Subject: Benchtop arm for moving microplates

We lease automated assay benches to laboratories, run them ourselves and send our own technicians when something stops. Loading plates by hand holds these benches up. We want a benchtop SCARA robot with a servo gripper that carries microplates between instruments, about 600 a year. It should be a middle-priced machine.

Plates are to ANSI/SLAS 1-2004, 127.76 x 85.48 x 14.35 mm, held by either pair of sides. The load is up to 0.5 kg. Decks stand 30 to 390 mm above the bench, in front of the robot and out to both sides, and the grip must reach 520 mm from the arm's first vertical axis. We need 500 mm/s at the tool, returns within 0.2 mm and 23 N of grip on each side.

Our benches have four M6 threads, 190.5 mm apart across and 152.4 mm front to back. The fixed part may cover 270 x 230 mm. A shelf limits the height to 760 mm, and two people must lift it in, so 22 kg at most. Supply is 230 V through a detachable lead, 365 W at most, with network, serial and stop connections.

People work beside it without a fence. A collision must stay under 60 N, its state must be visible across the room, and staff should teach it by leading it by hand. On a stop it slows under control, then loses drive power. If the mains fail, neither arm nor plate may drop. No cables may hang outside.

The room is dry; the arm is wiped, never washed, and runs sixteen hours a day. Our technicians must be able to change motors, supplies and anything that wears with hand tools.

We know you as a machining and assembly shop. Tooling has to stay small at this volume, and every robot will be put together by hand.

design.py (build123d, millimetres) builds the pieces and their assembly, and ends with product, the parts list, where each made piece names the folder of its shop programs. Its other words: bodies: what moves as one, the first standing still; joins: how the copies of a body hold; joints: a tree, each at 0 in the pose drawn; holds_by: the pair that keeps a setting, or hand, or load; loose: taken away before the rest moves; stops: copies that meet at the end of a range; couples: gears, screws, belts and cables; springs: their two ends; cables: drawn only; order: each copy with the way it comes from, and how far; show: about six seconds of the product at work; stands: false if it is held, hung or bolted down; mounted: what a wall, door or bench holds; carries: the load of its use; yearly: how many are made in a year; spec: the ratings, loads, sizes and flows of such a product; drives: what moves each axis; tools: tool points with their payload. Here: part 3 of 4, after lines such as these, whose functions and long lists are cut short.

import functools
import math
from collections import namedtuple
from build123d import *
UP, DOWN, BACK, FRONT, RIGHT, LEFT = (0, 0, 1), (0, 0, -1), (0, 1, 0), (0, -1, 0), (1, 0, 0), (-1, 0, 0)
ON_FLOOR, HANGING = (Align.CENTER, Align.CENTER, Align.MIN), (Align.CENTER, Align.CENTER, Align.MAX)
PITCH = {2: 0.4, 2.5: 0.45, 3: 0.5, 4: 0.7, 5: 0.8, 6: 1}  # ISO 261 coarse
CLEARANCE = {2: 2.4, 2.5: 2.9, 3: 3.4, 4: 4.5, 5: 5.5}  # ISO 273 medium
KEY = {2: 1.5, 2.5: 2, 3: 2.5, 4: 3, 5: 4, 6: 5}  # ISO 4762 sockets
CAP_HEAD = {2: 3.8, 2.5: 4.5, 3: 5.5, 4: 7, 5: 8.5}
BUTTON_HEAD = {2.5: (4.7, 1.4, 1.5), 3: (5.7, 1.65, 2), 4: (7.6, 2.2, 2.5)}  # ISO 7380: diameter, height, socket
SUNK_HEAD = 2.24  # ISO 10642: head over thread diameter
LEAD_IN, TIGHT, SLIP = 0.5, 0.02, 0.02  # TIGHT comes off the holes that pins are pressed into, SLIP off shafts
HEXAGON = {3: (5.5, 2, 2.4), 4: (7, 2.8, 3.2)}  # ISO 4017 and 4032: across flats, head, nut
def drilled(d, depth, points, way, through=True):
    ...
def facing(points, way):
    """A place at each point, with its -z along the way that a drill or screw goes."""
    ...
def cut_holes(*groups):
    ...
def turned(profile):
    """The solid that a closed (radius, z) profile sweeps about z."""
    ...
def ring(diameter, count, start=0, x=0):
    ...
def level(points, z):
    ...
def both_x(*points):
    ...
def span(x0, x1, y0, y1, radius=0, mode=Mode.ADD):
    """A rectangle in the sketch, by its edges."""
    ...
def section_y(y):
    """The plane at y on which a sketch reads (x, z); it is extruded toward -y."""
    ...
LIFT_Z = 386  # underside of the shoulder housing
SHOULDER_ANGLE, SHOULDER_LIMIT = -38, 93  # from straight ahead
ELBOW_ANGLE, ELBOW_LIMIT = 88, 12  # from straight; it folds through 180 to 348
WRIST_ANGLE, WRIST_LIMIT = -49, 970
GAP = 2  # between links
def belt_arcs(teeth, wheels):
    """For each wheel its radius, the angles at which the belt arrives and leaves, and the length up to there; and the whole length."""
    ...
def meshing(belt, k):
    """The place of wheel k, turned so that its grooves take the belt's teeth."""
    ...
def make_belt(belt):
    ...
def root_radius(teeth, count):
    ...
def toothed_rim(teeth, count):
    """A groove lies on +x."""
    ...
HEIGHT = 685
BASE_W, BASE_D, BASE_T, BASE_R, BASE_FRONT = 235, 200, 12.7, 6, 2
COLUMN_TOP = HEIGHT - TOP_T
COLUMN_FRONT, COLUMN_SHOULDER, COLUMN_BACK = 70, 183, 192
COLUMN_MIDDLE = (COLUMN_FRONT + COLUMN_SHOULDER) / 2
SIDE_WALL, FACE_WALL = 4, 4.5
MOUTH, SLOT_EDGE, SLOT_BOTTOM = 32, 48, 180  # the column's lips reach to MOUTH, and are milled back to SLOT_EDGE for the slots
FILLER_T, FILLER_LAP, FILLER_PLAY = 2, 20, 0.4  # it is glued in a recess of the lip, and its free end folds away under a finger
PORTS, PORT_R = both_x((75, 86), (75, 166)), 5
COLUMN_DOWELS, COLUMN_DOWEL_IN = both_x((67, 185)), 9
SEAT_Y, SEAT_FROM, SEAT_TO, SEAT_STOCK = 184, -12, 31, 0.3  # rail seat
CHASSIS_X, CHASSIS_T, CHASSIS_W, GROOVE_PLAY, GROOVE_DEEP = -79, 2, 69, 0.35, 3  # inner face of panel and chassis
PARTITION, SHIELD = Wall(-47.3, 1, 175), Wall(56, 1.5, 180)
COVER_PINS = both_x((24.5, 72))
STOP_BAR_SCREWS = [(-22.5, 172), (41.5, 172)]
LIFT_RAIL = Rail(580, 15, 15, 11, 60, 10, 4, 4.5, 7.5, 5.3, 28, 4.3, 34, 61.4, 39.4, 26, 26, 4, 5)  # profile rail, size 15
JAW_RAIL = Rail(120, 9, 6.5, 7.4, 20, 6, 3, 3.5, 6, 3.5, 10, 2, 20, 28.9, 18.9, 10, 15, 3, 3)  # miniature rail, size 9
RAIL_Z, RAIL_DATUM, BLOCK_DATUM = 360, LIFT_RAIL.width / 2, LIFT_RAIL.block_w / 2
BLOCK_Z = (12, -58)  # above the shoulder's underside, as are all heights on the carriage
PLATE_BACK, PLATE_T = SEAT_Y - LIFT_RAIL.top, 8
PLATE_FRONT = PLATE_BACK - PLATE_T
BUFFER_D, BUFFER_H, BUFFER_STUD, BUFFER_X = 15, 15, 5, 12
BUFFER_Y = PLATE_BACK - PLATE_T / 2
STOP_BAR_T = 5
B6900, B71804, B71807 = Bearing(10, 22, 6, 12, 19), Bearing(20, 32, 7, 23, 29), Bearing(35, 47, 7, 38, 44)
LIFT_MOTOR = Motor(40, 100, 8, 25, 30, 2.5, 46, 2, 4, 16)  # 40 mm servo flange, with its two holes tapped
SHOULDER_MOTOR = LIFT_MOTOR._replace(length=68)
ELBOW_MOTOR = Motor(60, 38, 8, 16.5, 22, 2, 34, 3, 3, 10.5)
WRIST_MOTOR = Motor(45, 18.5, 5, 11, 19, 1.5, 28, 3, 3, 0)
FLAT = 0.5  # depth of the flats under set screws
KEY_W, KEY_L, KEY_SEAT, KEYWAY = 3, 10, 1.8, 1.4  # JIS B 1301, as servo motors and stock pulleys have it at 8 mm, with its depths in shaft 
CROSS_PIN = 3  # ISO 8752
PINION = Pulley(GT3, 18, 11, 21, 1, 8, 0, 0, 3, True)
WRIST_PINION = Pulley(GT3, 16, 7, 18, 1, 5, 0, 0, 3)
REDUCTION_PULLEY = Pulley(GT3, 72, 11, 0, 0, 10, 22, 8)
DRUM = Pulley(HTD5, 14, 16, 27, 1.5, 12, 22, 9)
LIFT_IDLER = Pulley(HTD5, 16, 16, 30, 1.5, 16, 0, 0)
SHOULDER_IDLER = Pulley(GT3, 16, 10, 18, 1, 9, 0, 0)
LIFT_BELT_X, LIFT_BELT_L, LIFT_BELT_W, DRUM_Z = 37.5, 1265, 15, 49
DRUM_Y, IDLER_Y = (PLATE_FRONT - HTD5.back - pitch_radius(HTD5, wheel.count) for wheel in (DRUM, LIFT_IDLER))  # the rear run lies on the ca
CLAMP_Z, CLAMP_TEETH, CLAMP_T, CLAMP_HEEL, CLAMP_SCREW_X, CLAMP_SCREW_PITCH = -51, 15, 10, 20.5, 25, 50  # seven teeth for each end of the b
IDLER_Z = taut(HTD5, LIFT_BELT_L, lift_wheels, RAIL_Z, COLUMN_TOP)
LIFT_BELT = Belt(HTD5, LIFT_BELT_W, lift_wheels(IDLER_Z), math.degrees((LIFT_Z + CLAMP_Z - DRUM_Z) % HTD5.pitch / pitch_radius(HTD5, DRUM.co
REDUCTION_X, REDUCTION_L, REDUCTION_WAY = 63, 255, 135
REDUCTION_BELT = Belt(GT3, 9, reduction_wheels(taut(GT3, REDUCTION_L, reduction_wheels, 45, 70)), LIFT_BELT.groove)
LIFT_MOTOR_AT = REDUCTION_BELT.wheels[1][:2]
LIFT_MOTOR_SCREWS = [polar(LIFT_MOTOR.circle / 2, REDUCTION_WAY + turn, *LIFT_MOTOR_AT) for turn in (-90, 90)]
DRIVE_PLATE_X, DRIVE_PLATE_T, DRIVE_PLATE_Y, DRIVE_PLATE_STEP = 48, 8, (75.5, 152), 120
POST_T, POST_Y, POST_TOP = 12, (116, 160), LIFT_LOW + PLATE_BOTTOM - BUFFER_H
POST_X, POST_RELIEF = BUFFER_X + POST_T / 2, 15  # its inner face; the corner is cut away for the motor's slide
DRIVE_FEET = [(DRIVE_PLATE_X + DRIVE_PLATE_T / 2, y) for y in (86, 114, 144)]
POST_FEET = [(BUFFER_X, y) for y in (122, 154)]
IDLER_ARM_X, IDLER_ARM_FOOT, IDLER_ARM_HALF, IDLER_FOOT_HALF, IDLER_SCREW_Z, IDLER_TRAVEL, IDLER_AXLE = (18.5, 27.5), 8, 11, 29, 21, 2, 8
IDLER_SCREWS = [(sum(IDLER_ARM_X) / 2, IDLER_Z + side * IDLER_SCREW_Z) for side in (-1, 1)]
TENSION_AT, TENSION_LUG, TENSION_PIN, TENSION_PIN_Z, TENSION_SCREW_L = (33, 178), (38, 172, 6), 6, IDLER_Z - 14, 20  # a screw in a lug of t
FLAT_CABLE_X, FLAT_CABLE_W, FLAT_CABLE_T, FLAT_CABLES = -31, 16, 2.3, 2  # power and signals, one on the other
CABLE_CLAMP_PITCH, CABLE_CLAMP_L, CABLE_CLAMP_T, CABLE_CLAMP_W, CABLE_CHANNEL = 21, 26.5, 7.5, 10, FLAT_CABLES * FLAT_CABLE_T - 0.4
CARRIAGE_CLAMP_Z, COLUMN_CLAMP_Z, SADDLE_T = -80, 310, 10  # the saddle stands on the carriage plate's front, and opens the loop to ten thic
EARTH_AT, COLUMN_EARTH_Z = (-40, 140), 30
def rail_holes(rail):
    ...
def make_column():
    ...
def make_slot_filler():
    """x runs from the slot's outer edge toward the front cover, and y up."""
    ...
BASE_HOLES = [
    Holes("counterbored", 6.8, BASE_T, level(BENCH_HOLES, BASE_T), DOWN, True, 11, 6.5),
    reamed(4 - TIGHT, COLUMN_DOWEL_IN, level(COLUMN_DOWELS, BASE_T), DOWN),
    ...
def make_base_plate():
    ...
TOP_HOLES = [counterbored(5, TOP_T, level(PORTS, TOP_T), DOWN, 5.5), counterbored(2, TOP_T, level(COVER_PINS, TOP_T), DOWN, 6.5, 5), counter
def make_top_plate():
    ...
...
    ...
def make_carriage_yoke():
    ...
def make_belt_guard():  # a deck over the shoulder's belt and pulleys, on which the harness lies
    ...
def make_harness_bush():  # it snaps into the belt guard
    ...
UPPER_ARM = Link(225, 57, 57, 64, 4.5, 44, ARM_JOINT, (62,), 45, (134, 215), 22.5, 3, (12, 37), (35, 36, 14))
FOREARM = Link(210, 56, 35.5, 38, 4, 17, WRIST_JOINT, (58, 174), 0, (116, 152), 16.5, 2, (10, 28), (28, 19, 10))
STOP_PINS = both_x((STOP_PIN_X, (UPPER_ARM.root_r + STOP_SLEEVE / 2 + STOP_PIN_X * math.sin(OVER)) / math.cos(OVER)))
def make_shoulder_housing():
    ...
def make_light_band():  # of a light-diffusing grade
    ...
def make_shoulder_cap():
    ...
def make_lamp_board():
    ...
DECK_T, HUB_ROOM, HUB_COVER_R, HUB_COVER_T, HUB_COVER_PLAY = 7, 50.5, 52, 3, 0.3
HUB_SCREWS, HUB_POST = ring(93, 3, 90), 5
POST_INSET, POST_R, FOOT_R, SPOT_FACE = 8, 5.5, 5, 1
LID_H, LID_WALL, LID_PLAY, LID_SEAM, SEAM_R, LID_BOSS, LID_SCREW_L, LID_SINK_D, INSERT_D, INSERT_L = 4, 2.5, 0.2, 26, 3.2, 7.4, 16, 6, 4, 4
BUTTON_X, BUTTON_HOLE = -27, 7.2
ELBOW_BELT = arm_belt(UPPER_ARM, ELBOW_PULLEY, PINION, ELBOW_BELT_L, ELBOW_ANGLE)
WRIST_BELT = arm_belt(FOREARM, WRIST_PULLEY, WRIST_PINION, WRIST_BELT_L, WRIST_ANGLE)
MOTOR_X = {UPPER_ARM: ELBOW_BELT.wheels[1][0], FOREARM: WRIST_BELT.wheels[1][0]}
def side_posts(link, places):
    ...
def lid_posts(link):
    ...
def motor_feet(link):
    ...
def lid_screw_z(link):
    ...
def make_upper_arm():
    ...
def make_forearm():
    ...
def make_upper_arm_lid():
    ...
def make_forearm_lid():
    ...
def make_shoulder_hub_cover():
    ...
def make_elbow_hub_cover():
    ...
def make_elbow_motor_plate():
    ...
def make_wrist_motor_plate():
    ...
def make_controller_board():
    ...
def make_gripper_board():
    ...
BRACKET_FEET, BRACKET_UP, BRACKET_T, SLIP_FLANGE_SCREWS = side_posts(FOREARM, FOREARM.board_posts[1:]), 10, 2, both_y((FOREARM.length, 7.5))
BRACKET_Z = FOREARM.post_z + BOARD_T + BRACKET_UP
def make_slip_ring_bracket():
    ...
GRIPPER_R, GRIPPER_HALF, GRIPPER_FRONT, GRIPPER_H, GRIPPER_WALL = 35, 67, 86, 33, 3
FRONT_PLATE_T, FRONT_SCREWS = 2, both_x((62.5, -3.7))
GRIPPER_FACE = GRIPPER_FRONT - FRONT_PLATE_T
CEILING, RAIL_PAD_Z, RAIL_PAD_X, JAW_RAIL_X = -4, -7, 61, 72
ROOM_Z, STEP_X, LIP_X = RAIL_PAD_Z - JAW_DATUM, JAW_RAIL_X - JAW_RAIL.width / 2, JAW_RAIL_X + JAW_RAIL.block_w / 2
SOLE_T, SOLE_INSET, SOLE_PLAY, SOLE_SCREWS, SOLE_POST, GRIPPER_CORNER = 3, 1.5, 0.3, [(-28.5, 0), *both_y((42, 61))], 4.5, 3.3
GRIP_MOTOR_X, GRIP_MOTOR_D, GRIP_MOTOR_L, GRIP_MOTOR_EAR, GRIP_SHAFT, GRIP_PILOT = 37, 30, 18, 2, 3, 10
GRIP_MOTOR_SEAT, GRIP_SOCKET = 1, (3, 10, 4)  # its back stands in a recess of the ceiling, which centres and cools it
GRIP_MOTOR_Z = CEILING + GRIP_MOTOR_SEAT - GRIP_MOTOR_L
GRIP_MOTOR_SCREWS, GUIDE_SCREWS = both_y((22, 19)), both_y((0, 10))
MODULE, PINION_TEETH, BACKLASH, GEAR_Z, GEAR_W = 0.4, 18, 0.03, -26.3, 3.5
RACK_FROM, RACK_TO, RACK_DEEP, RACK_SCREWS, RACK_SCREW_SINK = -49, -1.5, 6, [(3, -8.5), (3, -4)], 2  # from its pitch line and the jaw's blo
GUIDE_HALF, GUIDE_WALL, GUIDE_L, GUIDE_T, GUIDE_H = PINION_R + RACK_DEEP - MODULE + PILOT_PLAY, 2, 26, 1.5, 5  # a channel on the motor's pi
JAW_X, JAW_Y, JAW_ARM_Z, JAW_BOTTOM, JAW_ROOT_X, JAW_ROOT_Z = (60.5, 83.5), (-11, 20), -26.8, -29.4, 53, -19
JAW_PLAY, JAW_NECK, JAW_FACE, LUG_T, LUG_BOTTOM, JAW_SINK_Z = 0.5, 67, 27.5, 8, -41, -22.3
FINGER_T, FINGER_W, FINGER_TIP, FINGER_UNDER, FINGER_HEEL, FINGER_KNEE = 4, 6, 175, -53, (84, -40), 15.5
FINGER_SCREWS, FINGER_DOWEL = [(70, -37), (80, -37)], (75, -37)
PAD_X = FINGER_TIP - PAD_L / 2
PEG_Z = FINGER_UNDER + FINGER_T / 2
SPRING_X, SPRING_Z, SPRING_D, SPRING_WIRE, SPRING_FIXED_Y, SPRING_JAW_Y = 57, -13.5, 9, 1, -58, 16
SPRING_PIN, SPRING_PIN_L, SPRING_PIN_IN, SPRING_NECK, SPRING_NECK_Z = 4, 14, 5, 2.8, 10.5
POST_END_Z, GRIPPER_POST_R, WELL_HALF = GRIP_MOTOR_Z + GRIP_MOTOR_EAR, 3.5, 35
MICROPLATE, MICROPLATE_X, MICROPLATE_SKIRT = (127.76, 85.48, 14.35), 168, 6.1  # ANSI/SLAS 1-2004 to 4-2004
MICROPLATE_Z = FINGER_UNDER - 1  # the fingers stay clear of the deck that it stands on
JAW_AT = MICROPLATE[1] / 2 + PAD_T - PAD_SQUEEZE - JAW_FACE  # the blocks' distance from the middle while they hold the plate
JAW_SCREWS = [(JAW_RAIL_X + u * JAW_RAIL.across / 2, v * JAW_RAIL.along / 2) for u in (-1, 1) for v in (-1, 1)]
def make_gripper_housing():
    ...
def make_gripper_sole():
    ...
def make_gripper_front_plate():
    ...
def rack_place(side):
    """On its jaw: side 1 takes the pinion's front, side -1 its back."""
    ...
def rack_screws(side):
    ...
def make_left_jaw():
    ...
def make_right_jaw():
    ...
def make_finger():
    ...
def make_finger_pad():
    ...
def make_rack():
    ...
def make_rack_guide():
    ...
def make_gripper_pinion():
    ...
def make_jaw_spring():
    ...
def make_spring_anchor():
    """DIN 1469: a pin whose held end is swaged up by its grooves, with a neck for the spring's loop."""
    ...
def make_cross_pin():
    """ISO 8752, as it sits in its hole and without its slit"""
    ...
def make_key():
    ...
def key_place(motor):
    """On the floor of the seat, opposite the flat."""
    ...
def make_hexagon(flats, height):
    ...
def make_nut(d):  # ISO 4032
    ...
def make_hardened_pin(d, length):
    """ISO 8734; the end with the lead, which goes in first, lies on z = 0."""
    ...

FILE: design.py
@functools.cache
def make_standard(name):
    """A screw, nut, pin or insert by its standard's name, such as ISO4762 M4x12."""
    norm, size = name.split()
    if norm == "ISO4032":
        return make_nut(int(size[1:]))
    d, length = (float(v) for v in size.lstrip("M").split("x"))
    r, tip = d / 2, 0.12 * d
    shank = [(0, -length), (r - tip, -length), (r, tip - length)]
    if norm == "ISO2338":
        return turned([(0, 0), *broken([(r, 0), (r, length)], 0.1 * d), (0, length)])
    if norm == "STUD":
        return turned([(0, 0), (r, 0), (r, length - tip), (r - tip, length), (0, length)])
    if norm == "ISO4017":
        return turned([*shank, (r, 0), (0, 0)]) + make_hexagon(*HEXAGON[d][:2])
    if norm in ("INSERT", "STANDOFF"):
        return make_tube(d, STANDOFF_D, length) if norm == "STANDOFF" else turned([(r, 0), (INSERT_D / 2, 0), (INSERT_D / 2, -length), (r, -length)])
    if norm == "ISO4762":
        head, top, key = [(r, 0), (CAP_HEAD[d] / 2, 0), (CAP_HEAD[d] / 2, 0.9 * d), (CAP_HEAD[d] / 2 - 0.1 * d, d)], d, KEY[d]
    elif norm == "ISO7380":
        across, top, key = BUTTON_HEAD[d]
        head = [(r, 0), (across / 2, 0), (across / 2, 0.15 * top), (0.45 * across, 0.42 * top), (0.34 * across, 0.8 * top), (0.22 * across, top)]
    elif norm == "ISO10642":
        head, top, key = [(r, r - SUNK_HEAD * r), (SUNK_HEAD * r, 0)], 0, BUTTON_HEAD[d][2]
    else:
        head, top, key = [(r, 0)], 0, r
    with BuildPart() as screw:
        add(turned([*shank, *head, (0, top)]))
        with BuildSketch(Plane.XY.offset(top)):
            RegularPolygon(key / 2, 6, major_radius=False)
        extrude(amount=-0.45 * d, mode=Mode.SUBTRACT)
    return screw.part


def make_inner_ring(bearing):
    return make_tube(bearing.bore, bearing.bore + 0.32 * (bearing.outside - bearing.bore), bearing.width)


def make_outer_ring(bearing):
    """With balls and shields."""
    inside, outside = (bearing.bore + 0.34 * (bearing.outside - bearing.bore)) / 2, bearing.outside / 2
    return turned([(inside, 0), *broken([(outside, 0), (outside, bearing.width)], 0.3), (inside, bearing.width)])


def rail_section(rail, play):
    w, n, h = rail.width / 2 + play, rail.waist / 2 + play, rail.height
    half = [(w, -play), (w, 0.45 * h), (n, 0.58 * h), (n, 0.68 * h), (w, 0.8 * h), (w, h + play)]
    with BuildSketch(Plane.YZ) as section:
        Polygon(*half, *[(-y, z) for y, z in half[::-1]], align=None)
    return section.sketch


def make_rail(rail):
    with BuildPart() as part:
        extrude(rail_section(rail, 0), amount=rail.length / 2, both=True)
        chamfer([e for e in part.edges() if abs(e.center().X) > rail.length / 2 - 0.01 and e.center().Z > 0], 0.3)
        with Locations(*[(x, 0, rail.height) for x in rail_holes(rail)]):
            CounterBoreHole(rail.hole / 2, rail.head / 2, rail.sink)
    return part.part


def block_holes(rail):
    return [(u * rail.along / 2, v * rail.across / 2, rail.top) for u in (-1, 1) for v in (-1, 1)]


def make_block(rail):
    with BuildPart() as block:
        with Locations((0, 0, rail.gap)):
            Box(rail.steel_l, rail.block_w, rail.top - rail.gap, align=ON_FLOOR)
            Box(rail.block_l, rail.block_w - 1, rail.top - rail.gap - 0.5, align=ON_FLOOR)
        extrude(rail_section(rail, 0.05), amount=rail.block_l, both=True, mode=Mode.SUBTRACT)
        with Locations(*block_holes(rail)):
            Cylinder(rail.thread / 2, rail.deep, align=HANGING, mode=Mode.SUBTRACT)
    return block.part


def rotor_profile(size, length, shaft, shaft_l, play=0):
    core, r = size / 4 + play, shaft / 2 + play
    return [(0, 4 - length - play), (core, 4 - length - play), (core, play - 6), (r, play - 6), (r, shaft_l), (0, shaft_l)]


def motor_holes(motor):
    return level(ring(motor.circle, motor.screws, 45 if motor.screws == 2 else 0), 0)


def make_motor(motor):
    """The case; its face lies on z = 0, with the encoder's cap behind."""
    cap = 0.2 * motor.length
    with BuildPart() as case:
        for start, length, less in ((0, motor.length - cap, 0), (cap - motor.length, cap, 2)):
            with BuildSketch(Plane.XY.offset(start)):
                RectangleRounded(motor.size - less, motor.size - less, 5.5) if motor.screws == 2 else Circle((motor.size - less) / 2)
            extrude(amount=-length)
        Cylinder(motor.pilot / 2, motor.pilot_l, align=ON_FLOOR)
        add(turned(rotor_profile(*motor[:4], 0.05)), mode=Mode.SUBTRACT)
        with Locations(*motor_holes(motor)):
            Cylinder(motor.thread / 2, 2 * motor.thread - 1, align=HANGING, mode=Mode.SUBTRACT)
    return case.part


def make_rotor(motor):
    with BuildPart() as rotor:
        add(turned(rotor_profile(*motor[:4])))
        with Locations((motor.shaft / 2, 0, motor.pilot_l + 1)):
            Box(2 * FLAT, motor.shaft, motor.shaft_l, align=ON_FLOOR, mode=Mode.SUBTRACT)
        if motor.key_z:
            with Locations(key_place(motor)):
                add(make_key(), mode=Mode.SUBTRACT)
    return rotor.part


GRIP_MOTOR = (GRIP_MOTOR_D, GRIP_MOTOR_L, GRIP_SHAFT, GRIP_MOTOR_Z - GEAR_Z)


def make_gripper_motor():
    """With its planetary stage, its ears and the socket for the slip ring's plug."""
    ears = [(x - GRIP_MOTOR_X, y) for x, y in GRIP_MOTOR_SCREWS]
    with BuildPart() as case:
        Cylinder(GRIP_MOTOR_D / 2, GRIP_MOTOR_L, align=HANGING)
        with BuildSketch():
            for ear in ears:
                SlotCenterPoint(Vector(ear) / 2, ear, 2 * GRIPPER_POST_R + 1)
            with Locations(*ears):
                Circle(CLEARANCE[3] / 2, mode=Mode.SUBTRACT)
        extrude(amount=-GRIP_MOTOR_EAR)
        Cylinder(GRIP_PILOT / 2, GUIDE_T, align=ON_FLOOR)
        with Locations((-GRIP_MOTOR_D / 2, 0, -GRIP_MOTOR_L / 2)):
            Box(2 * GRIP_SOCKET[0], *GRIP_SOCKET[1:])
        add(turned(rotor_profile(*GRIP_MOTOR, 0.05)), mode=Mode.SUBTRACT)
        with Locations(*GUIDE_SCREWS):
            Cylinder(1, 4, align=HANGING, mode=Mode.SUBTRACT)
    return case.part


def make_gripper_rotor():
    with BuildPart() as rotor:
        add(turned(rotor_profile(*GRIP_MOTOR)))
        with Locations((GRIP_SHAFT / 2, 0, GUIDE_T + 0.1)):
            Box(2 * FLAT, GRIP_SHAFT, GRIP_MOTOR_L, align=ON_FLOOR, mode=Mode.SUBTRACT)
    return rotor.part


def sleeve_profile(pulley, bore, play=0):
    half, r = pulley.face / 2 + pulley.rim + 0.5, pulley.bore / 2 - 1 + play
    return [(bore / 2, -half), (r, -half), (r, -2 - play), (r + 1, -2 - play), (r + 1, 2 + play), (r, 2 + play), (r, half), (bore / 2, half)]


def make_pulley(pulley):
    """A stock pulley; the middle of its teeth lies on z = 0, hub below, set screw or cross pin along x."""
    with BuildPart() as part:
        extrude(toothed_rim(pulley.teeth, pulley.count).moved(Pos(0, 0, -pulley.face / 2)), amount=pulley.face, dir=UP)
        if pulley.flange:
            with Locations(*[(0, 0, side * (pulley.face + pulley.rim) / 2) for side in (-1, 1)]):
                Cylinder(pulley.flange / 2, pulley.rim)
        if pulley.hub:
            with Locations((0, 0, hub_z(pulley))):
                Cylinder(pulley.hub / 2, pulley.hub_l)
            cut_holes(drilled(CROSS_PIN, 2 * pulley.hub, [(pulley.hub, 0, hub_z(pulley))], LEFT))
        if pulley.set_screw:
            cut_holes(drilled(pulley.set_screw, pulley.flange, [(pulley.flange, 0, 0)], LEFT))
        if pulley.keyed:
            with Locations((-pulley.bore / 2, 0)):
                Box(2 * KEYWAY, KEY_W + SLIP, 2 * pulley.face, mode=Mode.SUBTRACT)
        if pulley.hub or pulley.set_screw:
            Cylinder(pulley.bore / 2, 4 * pulley.face, mode=Mode.SUBTRACT)
        else:
            add(turned(sleeve_profile(pulley, 0, 0.05)), mode=Mode.SUBTRACT)
    return part.part


def set_screw(pulley):
    """The place of its set screw, which is as long as it is thick and bears on the shaft's flat."""
    return facing([(pulley.bore / 2 - FLAT + pulley.set_screw, 0, 0)], LEFT)[0]


IDLER_L = LIFT_IDLER.face + 2 * LIFT_IDLER.rim + 1


def make_idler_axle():  # ISO 7379 8 x 20
    with BuildPart() as axle:
        add(turned([(0, -11), (3, -11), (3, 0), (IDLER_AXLE / 2, 0), (IDLER_AXLE / 2, IDLER_L), (6.5, IDLER_L), (6.5, IDLER_L + 5.5), (0, IDLER_L + 5.5)]))
        with BuildSketch(Plane.XY.offset(IDLER_L + 5.5)):
            RegularPolygon(2, 6, major_radius=False)
        extrude(amount=-3, mode=Mode.SUBTRACT)
    return axle.part

def make_buffer():
    return turned([(0, -BUFFER_STUD), (2, -BUFFER_STUD), (2, 0), (BUFFER_D / 2, 0), (BUFFER_D / 2, BUFFER_H - 1), (BUFFER_D / 2 - 1, BUFFER_H), (0, BUFFER_H)])


def snap_body(part):
    """Rim, body and two barbs of a part that snaps into the panel; the panel's face is z = 0."""
    with BuildPart() as body:
        with BuildSketch():
            RectangleRounded(part.w, part.h, 1)
        extrude(amount=part.proud)
        Box(part.cut_w - 0.2, part.cut_h - 0.2, part.deep, align=HANGING)
        with BuildSketch(Plane.YZ):
            Polygon((-part.cut_h / 2 - 0.4, -CHASSIS_T), (1 - part.cut_h / 2, -CHASSIS_T - 6), (part.cut_h / 2 - 1, -CHASSIS_T - 6), (part.cut_h / 2 + 0.4, -CHASSIS_T), align=None)
        extrude(amount=2, both=True)
    return body.part


INLET_PINS, SWITCH_PINS, TAB_L = [(-7, 3), (7, 3), (0, 7)], both_x((3.5, -4), (3.5, 3)), 8


def make_mains_inlet():
    with BuildPart() as inlet:
        add(snap_body(INLET))
        with BuildSketch(Plane.XY.offset(INLET.proud)) as mouth:
            span(-12.2, 12.2, -3, 13)
            chamfer(mouth.vertices().group_by(Axis.Y)[-1], 4)
        extrude(amount=-17, mode=Mode.SUBTRACT)
        with Locations(*level(INLET_PINS, 0)):
            Box(2, 4, 16, align=HANGING)
        with Locations(*level(INLET_PINS, -INLET.deep)):
            Box(0.8, 6.3, TAB_L, align=HANGING)
        with Locations((0, -10, INLET.proud)):
            Box(24, 10, 0.6, align=ON_FLOOR)
    return inlet.part


def make_mains_switch():
    with BuildPart() as switch:
        add(snap_body(MAINS_SWITCH))
        with BuildSketch(Plane.YZ):
            Polygon((-7, 0), (7, 0), (7, 5), (0, 3), (-7, 2.5), align=None)
        extrude(amount=4.5, both=True)
        with Locations(*level(SWITCH_PINS, -MAINS_SWITCH.deep)):
            Box(4.8, 0.8, TAB_L, align=HANGING)
    return switch.part


def make_network_socket():
    with BuildPart() as socket:
        add(snap_body(NETWORK_SOCKET))
        with BuildSketch(Plane.XY.offset(NETWORK_SOCKET.proud)):  # IEC 60603-7
            span(-5.9, 5.9, -3, 4)
            span(-3, 3, 4, 6.5)
        extrude(amount=-14, mode=Mode.SUBTRACT)
    return socket.part


def make_stop_socket():
    with BuildPart() as socket:
        add(snap_body(STOP_SOCKET))
        with Locations((0, 0, STOP_SOCKET.proud)):
            with GridLocations(1, 3.5, 1, 8):
                Box(3, 2.4, 6, align=HANGING, mode=Mode.SUBTRACT)
    return socket.part


def dsub_shell(width, length):
    lean = width * math.tan(math.radians(10))
    with BuildSketch() as shell:
        Polygon((-width / 2, -length / 2), (width / 2, lean - length / 2), (width / 2, length / 2 - lean), (-width / 2, length / 2), align=None)
        fillet(shell.vertices(), 2.5)
    return shell.sketch


def make_dsub(socket):
    half = socket.nose / 2
    with BuildPart() as part:
        with BuildSketch():
            RectangleRounded(DSUB_W, socket.screws + 6, 1)
            with GridLocations(1, socket.screws, 1, 2):
                Circle(1.6, mode=Mode.SUBTRACT)
        extrude(amount=DSUB_FLANGE)
        extrude(dsub_shell(DSUB_NOSE_W, socket.nose), amount=7, dir=UP)
        extrude(dsub_shell(DSUB_REAR_W, socket.rear), amount=4, dir=DOWN)
        Box(4, socket.nose - 3, 10, align=HANGING)  # the solder cups
        pins = round(half / 1.5) - 1
        with Locations(*[(-1.4, 2.77 * (k - (pins - 1) / 2), 7) for k in range(pins) if abs(2.77 * (k - (pins - 1) / 2)) < half - 2], *[(1.4, 2.77 * (k + 1 - pins / 2), 7) for k in range(pins - 1)]):
            Cylinder(0.6, 4, align=HANGING, mode=Mode.SUBTRACT)
    return part.part


POST_STUD = 6


def make_hex_post(length):
    """A hexagon standoff, M3 male and female."""
    with BuildPart() as post:
        with BuildSketch():
            RegularPolygon(2.5, 6, major_radius=False)
        extrude(amount=length)
        Cylinder(1.5, POST_STUD, align=HANGING)
        with Locations((0, 0, length)):
            Cylinder(1.5, 0.7 * length, align=HANGING, mode=Mode.SUBTRACT)
    return post.part


TERMINAL_L, TERMINAL_H = 14, 16


def make_supply(supply):
    with BuildPart() as part:
        Box(supply.width, supply.length, supply.height, align=ON_FLOOR)
        with Locations((0, 0, TERMINAL_H)):
            with GridLocations(1, supply.length - TERMINAL_L, 1, 2):
                Box(supply.width, TERMINAL_L, supply.height, align=ON_FLOOR, mode=Mode.SUBTRACT)
            with GridLocations(11, supply.length - TERMINAL_L, 4, 2):
                Cylinder(3, 2, align=ON_FLOOR)
        with GridLocations(30, supply.screws, 2, 2):
            Cylinder(1.5, 4, align=ON_FLOOR, mode=Mode.SUBTRACT)
    return part.part


TAG_T, TAG_L = 0.8, 14


def make_earth_tag():
    with BuildPart() as tag:
        with BuildSketch():
            Circle(4)
            span(-TAG_L, 0, -2, 2)
            Circle(2.15, mode=Mode.SUBTRACT)
        extrude(amount=TAG_T)
        with Locations((3.5 - TAG_L, 0)):
            Box(7, 4, 4, align=ON_FLOOR)
    return tag.part


BUTTON_IN = 16


def make_brake_button():
    return turned([(0, -8), (2, -8), (2, -4), (3.5, -4), (3.5, HUB_COVER_T), (5, HUB_COVER_T), (5, BUTTON_IN), (0, BUTTON_IN)])


SLIP_RING_Z, SLIP_FLANGE_T, SLIP_ROTOR_END = BRACKET_Z + BRACKET_T, 1.5, -GAP - WRIST_JOINT.spigot_l


def slip_rotor_profile(play=0):
    r, neck = SLIP_ROTOR_D / 2 + play, SLIP_RING_Z - SLIP_RING_L + 2
    return [(0, SLIP_ROTOR_END), (r, SLIP_ROTOR_END), (r, neck - play), (r + 0.5, neck - play), (r + 0.5, SLIP_RING_Z - 3 + play), (0, SLIP_RING_Z - 3 + play)]


def make_slip_ring():
    with BuildPart() as case:
        with Locations((0, 0, SLIP_RING_Z - SLIP_RING_L)):
            Cylinder(SLIP_RING_D / 2, SLIP_RING_L + 4.5, align=ON_FLOOR)
        with BuildSketch(Plane.XY.offset(SLIP_RING_Z)):
            Circle(10)
            with Locations(*[(0, y) for _, y in SLIP_FLANGE_SCREWS]):
                Circle(CLEARANCE[2] / 2, mode=Mode.SUBTRACT)
        extrude(amount=SLIP_FLANGE_T)
        add(turned(slip_rotor_profile(0.05)), mode=Mode.SUBTRACT)
    return case.part


def make_microplate():
    length, width, height = MICROPLATE
    with BuildPart() as plate:
        for less, high in ((0, MICROPLATE_SKIRT), (3, height)):
            with BuildSketch():
                RectangleRounded(length - less, width - less, 3.2 - less / 2)
            extrude(amount=high)
        Box(length - 6, width - 6, 2.5, align=ON_FLOOR, mode=Mode.SUBTRACT)
        with BuildSketch(Plane.XY.offset(height)):
            with GridLocations(9, 9, 12, 8):
                Circle(3.4)
        extrude(amount=-10.7, mode=Mode.SUBTRACT)
    return plate.part


STANDARD = {
    "Column dowel": "ISO2338 4x16", "Cover pin": "ISO2338 2.5x10", "Column screw": "ISO4762 M5x20", "Foot screw": "ISO4762 M4x14",
    "Top screw": "ISO4762 M5x16", "Cover screw": "ISO4762 M2x8", "Stop bar screw": "ISO10642 M4x16", "Rail screw": "ISO4762 M4x16",
    "Idler arm screw": "ISO4762 M5x16", "Cable clamp screw": "ISO7380 M3x12", "Lift motor screw": "ISO4017 M4x14", "Tension screw": "ISO4762 M4x20", "Tension pin": "ISO2338 6x20",
    "Pinion set screw": "ISO4026 M3x3", "Supply screw": "ISO7380 M3x5", "Board standoff": "STANDOFF M3x6", "Board screw": "ISO7380 M3x6",
    "Earth screw": "ISO7380 M4x6", "Earth stud": "STUD M4x8", "Earth nut": "ISO4032 M4", "Jack nut": "ISO4032 M3",
    "Block screw": "ISO4762 M4x8", "Stem screw": "ISO4762 M4x16", "Stem dowel": "ISO2338 3x8",
    "Web screw": "ISO4762 M5x35", "Belt clamp screw": "ISO4762 M4x16", "Shoulder motor screw": "ISO4762 M4x12", "Idler screw": "ISO4762 M4x20",
    "Band screw": "ISO7380 M3x10", "Ring screw": "ISO10642 M3x10", "Pulley screw": "ISO10642 M2.5x10", "Guard screw": "ISO7380 M3x6", "Saddle screw": "ISO4762 M3x25",
    "Pulley dowel": "ISO2338 2.5x8", "Flange screw": "ISO4762 M4x12", "Flange dowel": "ISO2338 3x8",
    "Flat motor screw": "ISO7380 M3x6", "Motor plate screw": "ISO4762 M3x8", "Lid insert": "INSERT M3x4",
    "Lid screw": "ISO4762 M3x16", "Hub screw": "ISO10642 M3x8", "Wrist ring screw": "ISO7380 M3x8", "Wrist pulley screw": "ISO7380 M2.5x8",
    "Wrist dowel": "ISO2338 3x8", "Wrist flange screw": "ISO4762 M3x8", "Slip ring screw": "ISO4762 M2x4", "Jaw rail screw": "ISO4762 M3x6",
    "Gripper motor screw": "ISO4762 M3x8", "Jaw screw": "ISO4762 M3x8", "Rack screw": "ISO4762 M2x4", "Finger screw": "ISO7380 M3x12",
    "Finger dowel": "ISO2338 2.5x10", "Sole screw": "ISO10642 M3x8", "Guide screw": "ISO4762 M2x4", "Front plate screw": "ISO7380 M2.5x6",
}


def fixed(name, frame, points, way=DOWN):
    """Copies of a standard part: screws point along the way, and pins stand from each point against it."""
    return [frame * place * make_standard(STANDARD[name]) for place in facing(points, way)]


# ---------------------------------------------------------------- where each link stands
GROUND, FLIP = Location(), Rot(180, 0, 0)
CARRIAGE = Pos(0, 0, LIFT_Z)
SHOULDER = CARRIAGE * Rot(0, 0, SHOULDER_ANGLE - 90)
UPPER = SHOULDER * Pos(0, 0, -GAP - UPPER_ARM.height)
ELBOW_SEAT = UPPER * Pos(UPPER_ARM.length, 0)
ELBOW = ELBOW_SEAT * Rot(0, 0, ELBOW_ANGLE)
FORE = ELBOW * Pos(0, 0, -GAP - FOREARM.height)
WRIST_SEAT = FORE * Pos(FOREARM.length, 0)
WRIST = WRIST_SEAT * Rot(0, 0, WRIST_ANGLE)
HAND = WRIST * Pos(0, 0, -GAP)
JAWS = {side: HAND * Pos(0, side * JAW_AT) for side in (1, -1)}
ARM_SEATS, ARM_SHAFTS, ARMS = (CARRIAGE, ELBOW_SEAT), (SHOULDER, ELBOW), ((UPPER, UPPER_ARM), (FORE, FOREARM))
ARM_BEARINGS = (ARM_JOINT.seat_z, ARM_JOINT.seat_z + B71807.width + ARM_JOINT.spacer)
WRIST_BEARINGS = (WRIST_JOINT.seat_z, WRIST_JOINT.seat_z + B71804.width)


def across(x):
    """The plane across the column at x, on which places read (y, z)."""
    return Plane.YZ.offset(x).location


def on_panel(y, z):
    return Plane((PANEL_FACE, y, z), x_dir=FRONT, z_dir=LEFT).location


def on_rail(z):
    return Plane((0, SEAT_Y, z), x_dir=UP, z_dir=FRONT).location


def on_jaw_rail(y):
    return HAND * Plane((JAW_RAIL_X, y, RAIL_PAD_Z), x_dir=BACK, z_dir=DOWN).location


DRUM_PLACE = across(LIFT_BELT_X) * meshing(LIFT_BELT, 0)
REDUCTION_PLACE = across(REDUCTION_X) * meshing(LIFT_BELT, 0) * FLIP
LIFT_IDLER_PLACE = across(LIFT_BELT_X) * meshing(LIFT_BELT, 1)
PINION_PLACES = [across(REDUCTION_X) * meshing(REDUCTION_BELT, 1), CARRIAGE * Pos(0, 0, SHOULDER_PULLEY.belt_z) * meshing(SHOULDER_BELT, 2), UPPER * Pos(0, 0, ELBOW_PULLEY.belt_z) * meshing(ELBOW_BELT, 1)]
WRIST_PINION_PLACE = FORE * Pos(0, 0, WRIST_PULLEY.belt_z) * meshing(WRIST_BELT, 1)
IDLER_PLACES = [CARRIAGE * Pos(0, 0, SHOULDER_PULLEY.belt_z) * meshing(SHOULDER_BELT, k) for k in (3, 1)]
MOTOR_PLATES = [frame * Pos(MOTOR_X[link], 0, link.motor_z - link.plate_t) for frame, link in ARMS]
KEYED_ROTORS = [  # lift, shoulder, elbow
    (across(DRIVE_PLATE_X) * meshing(REDUCTION_BELT, 1), LIFT_MOTOR), (CARRIAGE * Pos(0, 0, YOKE_TOP - YOKE_DECK) * meshing(SHOULDER_BELT, 2), SHOULDER_MOTOR),
    (UPPER * Pos(0, 0, UPPER_ARM.motor_z) * meshing(ELBOW_BELT, 1) * FLIP, ELBOW_MOTOR),
]
GRIP_MOTOR_PLACE = HAND * Pos(GRIP_MOTOR_X, 0, GRIP_MOTOR_Z) * FLIP
POWER_BOARD_PLACE = across(CHASSIS_X + POWER_BOARD_UP) * Pos(COLUMN_MIDDLE, POWER_BOARD_Z)
EARTH_PLACES = [
    Pos(*EARTH_AT, BASE_T) * Rot(0, 0, 90), facing([(0, SEAT_Y, COLUMN_EARTH_Z)], BACK)[0], *[across(CHASSIS_X) * Pos(place) for place in (CHASSIS_EARTH, PANEL_EARTH)],
    Plane((PARTITION.x - PARTITION.t / 2, *PARTITION_EARTH), x_dir=FRONT, z_dir=LEFT).location,
]
COLUMN_CLAMP = facing([(FLAT_CABLE_X, COLUMN_BACK - FACE_WALL, COLUMN_CLAMP_Z)], BACK)[0]
CARRIAGE_CLAMP = CARRIAGE * facing([(FLAT_CABLE_X, PLATE_FRONT - SADDLE_T, CARRIAGE_CLAMP_Z)], BACK)[0]
CLAMP_HEADS = level(both_x((CABLE_CLAMP_PITCH / 2, 0)), CABLE_CLAMP_T)
SPRING_PLACE = HAND * facing([(SPRING_X, SPRING_FIXED_Y + SPRING_PIN / 2, SPRING_Z)], FRONT)[0]

if __name__ == "__main__":
    joint_shaft, inner_spacer, outer_spacer, clamp_ring = make_joint_shaft(), make_inner_spacer(), make_outer_spacer(), make_clamp_ring()
    inner_rings, outer_rings = ({b: make(b) for b in (B6900, B71804, B71807)} for make in (make_inner_ring, make_outer_ring))
    lift_block, jaw_block, pinion, shoulder_idler = make_block(LIFT_RAIL), make_block(JAW_RAIL), make_pulley(PINION), make_pulley(SHOULDER_IDLER)
    idler_sleeve, cable_clamp, buffer, earth_tag = turned(sleeve_profile(SHOULDER_IDLER, 4.1)), make_cable_clamp(), make_buffer(), make_earth_tag()
    jack_screw, hex_standoff, stop_sleeve = make_hex_post(5), make_hex_post(BRACKET_UP), make_tube(STOP_PIN_D - SLEEVE_STRETCH, STOP_SLEEVE, STOP_PIN_L)
    stop_pin, backstop = make_hardened_pin(STOP_PIN_D, STOP_PIN_IN + STOP_PIN_L), make_hardened_pin(BACKSTOP_D, BACKSTOP_L)
    rack, finger, finger_pad, slot_filler = make_rack(), make_finger(), make_finger_pad(), make_slot_filler()
    key, cross_pin, rotors = make_key(), make_cross_pin(), [place * make_rotor(motor) for place, motor in KEYED_ROTORS]
    drum_bearings = [across(x) * Pos(DRUM_Y, DRUM_Z) for x in (POST_X - B6900.width, DRIVE_PLATE_X)]
    assembly = Compound(children=[
        make_base_plate(),  # Base plate-1
        make_column(),  # Column-1
        make_front_cover(),  # Front cover-1
        *[Plane((side * SLOT_EDGE, COLUMN_FRONT + FILLER_T * (side < 0), 0), x_dir=(-side, 0, 0), z_dir=(0, side, 0)).location * slot_filler for side in (-1, 1)],  # Slot filler
        Pos(0, 0, COLUMN_TOP) * make_top_plate(),  # Top plate-1
        Pos(0, 0, COLUMN_TOP - STOP_BAR_T) * make_stop_bar(),  # Stop bar-1
        *[place * buffer for place in (Pos(BUFFER_X, BUFFER_Y, POST_TOP), Pos(*UPPER_BUFFER_AT, COLUMN_TOP - STOP_BAR_T) * FLIP)],  # Buffer
        *fixed("Column dowel", GROUND, level(COLUMN_DOWELS, BASE_T - COLUMN_DOWEL_IN)),  # Column dowel
        *fixed("Cover pin", GROUND, level(COVER_PINS, BASE_T - 5)),  # Cover pin
        *fixed("Column screw", GROUND, level(PORTS, BASE_HOLES[4].sink), UP),  # Column screw
        *fixed("Foot screw", GROUND, level(DRIVE_FEET + POST_FEET, BASE_HOLES[5].sink), UP),  # Foot screw
        *fixed("Top screw", GROUND, level(PORTS, HEIGHT - TOP_HOLES[0].sink)),  # Top screw
        *fixed("Cover screw", GROUND, level(COVER_PINS, HEIGHT - TOP_HOLES[1].sink)),  # Cover screw
        *fixed("Stop bar screw", GROUND, level(STOP_BAR_SCREWS, HEIGHT)),  # Stop bar screw
        # connector panel and supplies
        make_connector_panel(),  # Connector panel-1
        on_panel(*INLET.at) * make_mains_inlet(),  # Mains inlet-1
        on_panel(*MAINS_SWITCH.at) * make_mains_switch(),  # Mains switch-1
        on_panel(*NETWORK_SOCKET.at) * make_network_socket(),  # Network socket-1
        on_panel(*STOP_SOCKET.at) * make_stop_socket(),  # Stop socket-1
        on_panel(*SERIAL_SOCKET.at) * make_dsub(SERIAL_SOCKET),  # Serial socket-1
        on_panel(*IO_SOCKET.at) * make_dsub(IO_SOCKET),  # IO socket-1
        *[on_panel(*place) * Pos(0, 0, DSUB_FLANGE) * jack_screw for place in DSUB_SCREWS],  # Jack screw
        *fixed("Jack nut", across(CHASSIS_X), level(DSUB_SCREWS, 0)),  # Jack nut
        make_supply_chassis(),  # Supply chassis-1
        across(CHASSIS_X) * Pos(COLUMN_MIDDLE, MOTOR_SUPPLY.z) * make_supply(MOTOR_SUPPLY),  # Motor supply-1
        across(CHASSIS_X) * Pos(COLUMN_MIDDLE, LOGIC_SUPPLY.z) * make_supply(LOGIC_SUPPLY),  # Logic supply-1
        *fixed("Supply screw", across(PANEL_FACE), level(SUPPLY_SCREWS, 0), UP),  # Supply screw
        *fixed("Board standoff", POWER_BOARD_PLACE, level(POWER_BOARD_HOLES, -POWER_BOARD_UP - CHASSIS_T)),  # Board standoff
        POWER_BOARD_PLACE * make_power_board(),  # Power board-1
        *fixed("Board screw", POWER_BOARD_PLACE, level(POWER_BOARD_HOLES, BOARD_T)),  # Board screw
        make_partition(),  # Partition-1
        *[place * earth_tag for place in EARTH_PLACES],  # Earth tag
        *[screw for place in EARTH_PLACES[:2] for screw in fixed("Earth screw", place, [(0, 0, TAG_T)])],  # Earth screw
        *[stud for place, sheet in zip(EARTH_PLACES[2:], (CHASSIS_T, CHASSIS_T, PARTITION.t)) for stud in fixed("Earth stud", place, [(0, 0, -sheet)])],  # Earth stud
        *[nut for place in EARTH_PLACES[2:] for nut in fixed("Earth nut", place, [(0, 0, TAG_T)])],  # Earth nut
        # lift
        make_drive_plate(),  # Drive plate-1
        make_bearing_post(),  # Bearing post-1
        *[place * outer_rings[B6900] for place in drum_bearings],  # Drum bearing outer
        *[place * inner_rings[B6900] for place in drum_bearings],  # Drum bearing inner
        across(0) * meshing(LIFT_BELT, 0) * make_drum_shaft(),  # Drum shaft-1
        DRUM_PLACE * make_pulley(DRUM),  # Lift drum-1
        REDUCTION_PLACE * make_pulley(REDUCTION_PULLEY),  # Reduction pulley-1
        *[place * facing([(0, 0, hub_z(pulley))], LEFT)[0] * cross_pin for place, pulley in ((DRUM_PLACE, DRUM), (REDUCTION_PLACE, REDUCTION_PULLEY))],  # Hub pin
        across(DRIVE_PLATE_X) * Pos(LIFT_MOTOR_AT) * make_motor(LIFT_MOTOR),  # Lift motor-1
        rotors[0],  # Lift rotor-1
        *fixed("Lift motor screw", across(DRIVE_PLATE_X), level(LIFT_MOTOR_SCREWS, DRIVE_PLATE_T)),  # Lift motor screw
        *[place * key_place(motor) * key for place, motor in KEYED_ROTORS],  # Motor key
        *[place * pinion for place in PINION_PLACES],  # Motor pulley
        *[place * set_screw(PINION) * make_standard(STANDARD["Pinion set screw"]) for place in PINION_PLACES],  # Pinion set screw
        across(REDUCTION_X) * make_belt(REDUCTION_BELT),  # Reduction belt-1
        across(LIFT_BELT_X) * make_belt(LIFT_BELT),  # Lift belt-1
        make_belt_shield(),  # Belt shield-1
        Pos(0, 0, IDLER_Z) * make_idler_arm(),  # Idler arm-1
        *fixed("Idler arm screw", GROUND, on_plate(IDLER_SCREWS, SEAT_Y - IDLER_ARM_FOOT), BACK),  # Idler arm screw
        *fixed("Tension pin", GROUND, [(TENSION_AT[0], COLUMN_BACK, TENSION_PIN_Z)], BACK),  # Tension pin
        *fixed("Tension screw", GROUND, [(*TENSION_AT, TENSION_PIN_Z + TENSION_PIN / 2 + TENSION_SCREW_L)]),  # Tension screw
        LIFT_IDLER_PLACE * make_pulley(LIFT_IDLER),  # Lift idler-1
        LIFT_IDLER_PLACE * turned(sleeve_profile(LIFT_IDLER, IDLER_AXLE + 0.04)),  # Lift idler sleeve-1
        across(IDLER_ARM_X[1]) * Pos(IDLER_Y, IDLER_Z) * make_idler_axle(),  # Idler axle-1
        on_rail(RAIL_Z) * make_rail(LIFT_RAIL),  # Lift rail-1
        *fixed("Rail screw", on_rail(RAIL_Z), [(z, 0, LIFT_RAIL.height - LIFT_RAIL.sink) for z in rail_holes(LIFT_RAIL)]),  # Rail screw
        *[place * cable_clamp for place in (COLUMN_CLAMP, CARRIAGE_CLAMP)],  # Cable clamp
        *fixed("Cable clamp screw", COLUMN_CLAMP, CLAMP_HEADS),  # Cable clamp screw
        CARRIAGE_CLAMP * Pos(0, 0, -SADDLE_T) * make_cable_saddle(),  # Cable saddle-1
        *fixed("Saddle screw", CARRIAGE_CLAMP, CLAMP_HEADS),  # Saddle screw
        # carriage and shoulder
        *[on_rail(LIFT_Z + z) * lift_block for z in BLOCK_Z],  # Lift block
        CARRIAGE * make_carriage_plate(),  # Carriage plate-1
        *fixed("Block screw", CARRIAGE, on_plate(BLOCK_SCREWS, PLATE_FRONT + CARRIAGE_PLATE_HOLES[0].sink), BACK),  # Block screw
        CARRIAGE * section_y(PLATE_FRONT).location * Pos(0, CLAMP_Z) * make_belt_clamp(),  # Belt clamp-1
        *fixed("Belt clamp screw", CARRIAGE, on_plate(CLAMP_SCREWS, PLATE_FRONT - CLAMP_T), BACK),  # Belt clamp screw
        CARRIAGE * make_carriage_yoke(),  # Carriage yoke-1
        *fixed("Stem dowel", CARRIAGE, on_plate(STEM_DOWELS, PLATE_FRONT + DOWEL_IN), BACK),  # Stem dowel
        *fixed("Stem screw", CARRIAGE, on_plate(STEM_SCREWS, PLATE_BACK), FRONT),  # Stem screw
        *fixed("Web screw", CARRIAGE, on_plate(WEB_SCREWS, YOKE_BAR[1]), FRONT),  # Web screw
        CARRIAGE * Pos(0, SHOULDER_MOTOR_Y, YOKE_TOP - YOKE_DECK) * make_motor(SHOULDER_MOTOR),  # Shoulder motor-1
        rotors[1],  # Shoulder rotor-1
        *fixed("Shoulder motor screw", CARRIAGE, level(SHOULDER_MOTOR_SCREWS, YOKE_TOP - MOTOR_SCREW_SINK)),  # Shoulder motor screw
        *[place * shoulder_idler for place in IDLER_PLACES],  # Shoulder idler
        *[place * idler_sleeve for place in IDLER_PLACES],  # Shoulder idler sleeve
        CARRIAGE * Pos(0, 0, GUARD_Z) * make_belt_guard(),  # Belt guard-1
        *fixed("Idler screw", CARRIAGE, level(SHOULDER_IDLERS, GUARD_Z + GUARD_T)),  # Idler screw
        *fixed("Guard screw", CARRIAGE, level(GUARD_SCREWS, GUARD_Z + GUARD_T)),  # Guard screw
        CARRIAGE * make_harness_bush(),  # Harness bush-1
        CARRIAGE * Pos(0, 0, SHOULDER_PULLEY.belt_z) * make_belt(SHOULDER_BELT),  # Shoulder belt-1
        CARRIAGE * make_shoulder_housing(),  # Shoulder housing-1
        *[CARRIAGE * place * stop_pin for place in facing(level(STOP_PINS, STOP_PIN_IN), UP)],  # Stop pin
        *[frame * Pos(*place, BACKSTOP_IN) * FLIP * backstop for frame, place in ((CARRIAGE, (0, BACKSTOP_R)), (ELBOW_SEAT, (BACKSTOP_R, 0)))],  # Backstop
        ELBOW_SEAT * Pos(BACKSTOP_R, 0, BACKSTOP_IN - BACKSTOP_L) * make_tube(BACKSTOP_D - SLEEVE_STRETCH, BACKSTOP_SLEEVE, BACKSTOP_L - BACKSTOP_IN),  # Backstop sleeve-1
        *[CARRIAGE * Pos(*place, -STOP_PIN_L) * stop_sleeve for place in STOP_PINS],  # Stop sleeve
        CARRIAGE * Pos(0, 0, LAMP_Z) * make_lamp_board(),  # Lamp board-1
        CARRIAGE * Pos(0, 0, SHOULDER_H) * make_light_band(),  # Light band-1

        CARRIAGE * Pos(0, 0, SHOULDER_H + BAND_H - CAP_T) * make_shoulder_cap(),  # Shoulder cap-1
        *fixed("Band screw", CARRIAGE, level(BAND_SCREWS, SHOULDER_H + BAND_H - BAND_SINK)),  # Band screw
        # shoulder and elbow joints
        *[seat * Pos(0, 0, z) * outer_rings[B71807] for seat in ARM_SEATS for z in ARM_BEARINGS],  # Joint bearing outer
        *[seat * Pos(0, 0, z) * inner_rings[B71807] for seat in ARM_SEATS for z in ARM_BEARINGS],  # Joint bearing inner
        *[seat * Pos(0, 0, ARM_JOINT.seat_z + B71807.width) * outer_spacer for seat in ARM_SEATS],  # Outer spacer
        *[seat * Pos(0, 0, ARM_JOINT.seat_z + B71807.width) * inner_spacer for seat in ARM_SEATS],  # Inner spacer
        *[seat * Pos(0, 0, stack_top(ARM_JOINT)) * clamp_ring for seat in ARM_SEATS],  # Clamp ring
        *[screw for seat in ARM_SEATS for screw in fixed("Ring screw", seat, level(ring_screws(ARM_JOINT), stack_top(ARM_JOINT) + ARM_JOINT.ring_t))],  # Ring screw
        *[place * joint_shaft for place in ARM_SHAFTS],  # Joint shaft
        SHOULDER * make_shoulder_pulley(),  # Shoulder pulley-1
        ELBOW * make_elbow_pulley(),  # Elbow pulley-1
        *[screw for place in ARM_SHAFTS for screw in fixed("Pulley screw", place, level(top_screws(ARM_JOINT), ARM_JOINT.web_z + ARM_JOINT.web_t))],  # Pulley screw
        *[pin for place, joint in zip((*ARM_SHAFTS, WRIST), (ARM_JOINT, ARM_JOINT, WRIST_JOINT)) for pin in fixed("Pulley dowel", place, level(top_dowel(joint), shaft_top(joint) - 5))],  # Pulley dowel
        *[pin for place in ARM_SHAFTS for pin in fixed("Flange dowel", place, level(flange_dowel(ARM_JOINT), DOWEL_IN - GAP), UP)],  # Flange dowel
        *[screw for place in ARM_SHAFTS for screw in fixed("Flange screw", place, level(flange_screws(ARM_JOINT), -GAP - DECK_T), UP)],  # Flange screw
        # upper arm and forearm
        UPPER * make_upper_arm(),  # Upper arm-1
        FORE * make_forearm(),  # Forearm-1
        UPPER * make_upper_arm_lid(),  # Upper arm lid-1
        FORE * make_forearm_lid(),  # Forearm lid-1
        *[insert for frame, link in ARMS for insert in fixed("Lid insert", frame, level(lid_posts(link), link.post_z - SPOT_FACE), UP)],  # Lid insert
        *[screw for frame, link in ARMS for screw in fixed("Lid screw", frame, level(lid_posts(link), lid_screw_z(link)), UP)],  # Lid screw
        UPPER * make_shoulder_hub_cover(),  # Shoulder hub cover-1
        FORE * make_elbow_hub_cover(),  # Elbow hub cover-1
        *[screw for frame, _ in ARMS for screw in fixed("Hub screw", frame, level(HUB_SCREWS, 0), UP)],  # Hub screw
        UPPER * Pos(BUTTON_X, 0) * make_brake_button(),  # Brake button-1
        UPPER * Pos(BUTTON_X, 0, -2) * make_tube(7, 10, 2),  # Button nut-1
        MOTOR_PLATES[0] * make_elbow_motor_plate(),  # Elbow motor plate-1
        MOTOR_PLATES[1] * make_wrist_motor_plate(),  # Wrist motor plate-1
        *[screw for frame, link in ARMS for screw in fixed("Motor plate screw", frame, level(motor_feet(link), link.motor_z))],  # Motor plate screw
        MOTOR_PLATES[0] * Pos(0, 0, UPPER_ARM.plate_t) * FLIP * make_motor(ELBOW_MOTOR),  # Elbow motor-1
        rotors[2],  # Elbow rotor-1
        MOTOR_PLATES[1] * Pos(0, 0, FOREARM.plate_t) * FLIP * make_motor(WRIST_MOTOR),  # Wrist motor-1
        FORE * Pos(0, 0, FOREARM.motor_z) * meshing(WRIST_BELT, 1) * FLIP * make_rotor(WRIST_MOTOR),  # Wrist rotor-1
        *[screw for plate, motor in zip(MOTOR_PLATES, (ELBOW_MOTOR, WRIST_MOTOR)) for screw in fixed("Flat motor screw", plate, motor_holes(motor), UP)],  # Flat motor screw
        UPPER * Pos(0, 0, ELBOW_PULLEY.belt_z) * make_belt(ELBOW_BELT),  # Elbow belt-1
        UPPER * Pos(0, 0, UPPER_ARM.post_z) * make_controller_board(),  # Controller board-1
        *fixed("Board screw", UPPER, level(side_posts(UPPER_ARM, UPPER_ARM.board_posts), UPPER_ARM.post_z + BOARD_T)),  # Board screw
        FORE * Pos(0, 0, FOREARM.post_z) * make_gripper_board(),  # Gripper board-1
        *fixed("Board screw", FORE, level(side_posts(FOREARM, FOREARM.board_posts[:1]), FOREARM.post_z + BOARD_T) + level(BRACKET_FEET, SLIP_RING_Z)),  # Board screw
        # wrist
        *[FORE * Pos(*place, FOREARM.post_z + BOARD_T) * hex_standoff for place in BRACKET_FEET],  # Bracket standoff
        FORE * Pos(0, 0, BRACKET_Z) * make_slip_ring_bracket(),  # Slip ring bracket-1
        WRIST_SEAT * make_slip_ring(),  # Slip ring-1
        WRIST * turned(slip_rotor_profile()),  # Slip ring rotor-1
        WRIST * Pos(0, 0, SLIP_ROTOR_END) * make_tube(SLIP_ROTOR_D - SLEEVE_STRETCH, WRIST_JOINT.bore + SLEEVE_STRETCH, SLIP_SLEEVE_L),  # Slip ring sleeve-1
        *fixed("Slip ring screw", FORE, level(SLIP_FLANGE_SCREWS, SLIP_RING_Z + SLIP_FLANGE_T)),  # Slip ring screw
        WRIST_PINION_PLACE * make_pulley(WRIST_PINION),  # Wrist motor pulley-1
        WRIST_PINION_PLACE * set_screw(WRIST_PINION) * make_standard(STANDARD["Pinion set screw"]),  # Pinion set screw-4
        FORE * Pos(0, 0, WRIST_PULLEY.belt_z) * make_belt(WRIST_BELT),  # Wrist belt-1
        *[WRIST_SEAT * Pos(0, 0, z) * outer_rings[B71804] for z in WRIST_BEARINGS],  # Wrist bearing outer
        *[WRIST_SEAT * Pos(0, 0, z) * inner_rings[B71804] for z in WRIST_BEARINGS],  # Wrist bearing inner
        WRIST_SEAT * Pos(0, 0, stack_top(WRIST_JOINT)) * make_wrist_clamp_ring(),  # Wrist clamp ring-1
        *fixed("Wrist ring screw", WRIST_SEAT, level(ring_screws(WRIST_JOINT), stack_top(WRIST_JOINT) + WRIST_JOINT.ring_t)),  # Wrist ring screw
        WRIST * make_wrist_shaft(),  # Wrist shaft-1
        WRIST * make_wrist_pulley(),  # Wrist pulley-1
        *fixed("Wrist pulley screw", WRIST, level(top_screws(WRIST_JOINT), WRIST_JOINT.web_z + WRIST_JOINT.web_t)),  # Wrist pulley screw
        *fixed("Wrist dowel", WRIST, level(flange_dowel(WRIST_JOINT), DOWEL_IN - GAP), UP),  # Wrist dowel
        *fixed("Wrist flange screw", HAND, level(flange_screws(WRIST_JOINT), CEILING), UP),  # Wrist flange screw
        # gripper
        HAND * make_gripper_housing(),  # Gripper housing-1
        HAND * Pos(0, 0, -GRIPPER_H) * make_gripper_sole(),  # Gripper sole-1
        *fixed("Sole screw", HAND, level(SOLE_SCREWS, -GRIPPER_H), UP),  # Sole screw
        HAND * across(GRIPPER_FACE) * make_gripper_front_plate(),  # Gripper front plate-1
        *fixed("Front plate screw", HAND * across(GRIPPER_FRONT), level(FRONT_SCREWS, 0)),  # Front plate screw
        GRIP_MOTOR_PLACE * make_gripper_motor(),  # Gripper motor-1
        GRIP_MOTOR_PLACE * make_gripper_rotor(),  # Gripper rotor-1
        *fixed("Gripper motor screw", HAND, level(GRIP_MOTOR_SCREWS, GRIP_MOTOR_Z), UP),  # Gripper motor screw
        GRIP_MOTOR_PLACE * make_rack_guide(),  # Rack guide-1
        *fixed("Guide screw", GRIP_MOTOR_PLACE, level(GUIDE_SCREWS, GUIDE_T)),  # Guide screw
        HAND * Pos(GRIP_MOTOR_X, 0, GEAR_Z) * make_gripper_pinion(),  # Gripper pinion-1
        on_jaw_rail(0) * make_rail(JAW_RAIL),  # Jaw rail-1
        *fixed("Jaw rail screw", on_jaw_rail(0), [(y, 0, JAW_RAIL.height - JAW_RAIL.sink) for y in rail_holes(JAW_RAIL)]),  # Jaw rail screw
        *[on_jaw_rail(side * JAW_AT) * jaw_block for side in JAWS],  # Jaw block
        JAWS[1] * make_left_jaw(),  # Left jaw-1
        JAWS[-1] * make_right_jaw(),  # Right jaw-1
        *[screw for jaw in JAWS.values() for screw in fixed("Jaw screw", jaw, level(JAW_SCREWS, JAW_SINK_Z), UP)],  # Jaw screw
        *[jaw * rack_place(side) * rack for side, jaw in JAWS.items()],  # Rack
        *[screw for side, jaw in JAWS.items() for screw in fixed("Rack screw", jaw, level(rack_screws(side), JAW_BOTTOM + RACK_SCREW_SINK), UP)],  # Rack screw
        *[jaw * section_y(side * (JAW_FACE + FINGER_W / 2) + FINGER_W / 2).location * finger for side, jaw in JAWS.items()],  # Finger
        *[pin for side, jaw in JAWS.items() for pin in fixed("Finger dowel", jaw, on_plate([FINGER_DOWEL], side * (JAW_FACE + FINGER_W - 1)), (0, side, 0))],  # Finger dowel
        *[screw for side, jaw in JAWS.items() for screw in fixed("Finger screw", jaw, on_plate(FINGER_SCREWS, side * (JAW_FACE + FINGER_W)), (0, -side, 0))],  # Finger screw
        *[jaw * Plane((PAD_X, side * JAW_FACE, PEG_Z), x_dir=RIGHT, z_dir=(0, side, 0)).location * finger_pad for side, jaw in JAWS.items()],  # Finger pad
        HAND * Pos(SPRING_X, SPRING_FIXED_Y, ROOM_Z + SPRING_PIN_IN) * FLIP * make_spring_anchor(),  # Spring post-1
        JAWS[1] * Pos(SPRING_X, SPRING_JAW_Y, JAW_ROOT_Z - SPRING_PIN_IN) * make_spring_anchor(),  # Spring pin-1
        SPRING_PLACE * make_jaw_spring(),  # Jaw spring-1
        HAND * Pos(MICROPLATE_X, 0, MICROPLATE_Z) * make_microplate(),  # Microplate-1
    ])


# ---------------------------------------------------------------- the product
def copies(name, first, last=None):
    """Copies 1 to first, or first to last."""
    return [f"{name}-{k}" for k in (range(first, last + 1) if last else range(1, first + 1))]


def one(*names):
    return [f"{name}-1" for name in names]


def at(frame, x=0, y=0, z=0):
    return [round(v, 3) for v in (frame * Pos(x, y, z)).position]


def way(frame, *direction):
    return [round(b - a, 4) for a, b in zip(frame.position, (frame * Pos(*direction)).position)]


def made(material, finish, **more):
    return {"material": material, "finish": finish, **more}


def bought(name, material, finish, grams, threads=(), **more):
    return {"bought": name, "material": material, "finish": finish, "grams": grams, **({"threads": list(threads)} if threads else {}), **more}


def thread(d, start, toward, length, male=False, pitch=None):
    return {"male": male, "d": d, "pitch": pitch or PITCH[d], "from": list(start), "to": list(Vector(start) + Vector(toward) * length)}


def motor_unit(name, title, motor, grams):
    holes = [thread(motor.thread, p, DOWN, 2 * motor.thread - 1) for p in motor_holes(motor)]
    return {f"{name} motor": bought(title, "aluminium", "black paint", 0.8 * grams, holes), f"{name} rotor": bought(title, "steel", "ground steel", 0.2 * grams)}


def bearing_unit(name, title, grams):
    return {f"{name} bearing outer": bought(title, "bearing steel", "ground steel", 0.65 * grams), f"{name} bearing inner": bought(title, "bearing steel", "ground steel", 0.35 * grams)}


def rail_unit(name, title, rail, rail_grams, block_grams):
    holes = [thread(rail.thread, p, DOWN, rail.deep) for p in block_holes(rail)]
    return {f"{name} rail": bought(title, "bearing steel", "blackened steel", rail_grams), f"{name} block": bought(title, "bearing steel", "ground steel", block_grams, holes)}


def stock_pulley(pulley, grams):
    holes = [thread(pulley.set_screw, (pulley.bore / 2, 0, 0), RIGHT, root_radius(pulley.teeth, pulley.count) - pulley.bore / 2)] if pulley.set_screw else []
    fixing = f", keyway {KEY_W}" * pulley.keyed + f", hub cross-drilled {CROSS_PIN}" * bool(pulley.hub)
    return bought(f"timing pulley {pulley.teeth.name}, {pulley.count} teeth, bore {pulley.bore}{fixing}", "aluminium 6061", "aluminium", grams, holes)


def idler_unit(name, pulley, grams):
    title = f"toothed idler {pulley.teeth.name}, {pulley.count} teeth, on ball bearings"
    return {name: bought(title, "aluminium 6061", "aluminium", 0.6 * grams), f"{name} sleeve": bought(title, "bearing steel", "ground steel", 0.4 * grams)}


def stock_belt(belt, grams, form="endless"):
    length = round(belt_arcs(belt.teeth, belt.wheels)[1])
    return bought(f"timing belt {belt.teeth.name}, {belt.width} wide, {form}, {length} long", "rubber", "black rubber", grams, flexible=True)


def stock_supply(title, supply, grams):
    return bought(title, "aluminium", "black anodised aluminium", grams, [thread(3, (u * 15, v * supply.screws / 2, 0), UP, 4) for u in (-1, 1) for v in (-1, 1)])


def hinge(name, on, frame, **more):
    return {"name": name, "type": "hinge", "on": on, "moves": name, "at": at(frame), "axis": way(frame, 0, 0, 1), **more}


def belted(follower, driver, wheel, driving_wheel, belt, **more):
    return {"follows": follower, "drive": driver, "between": [wheel, driving_wheel], "belt": belt, **more}
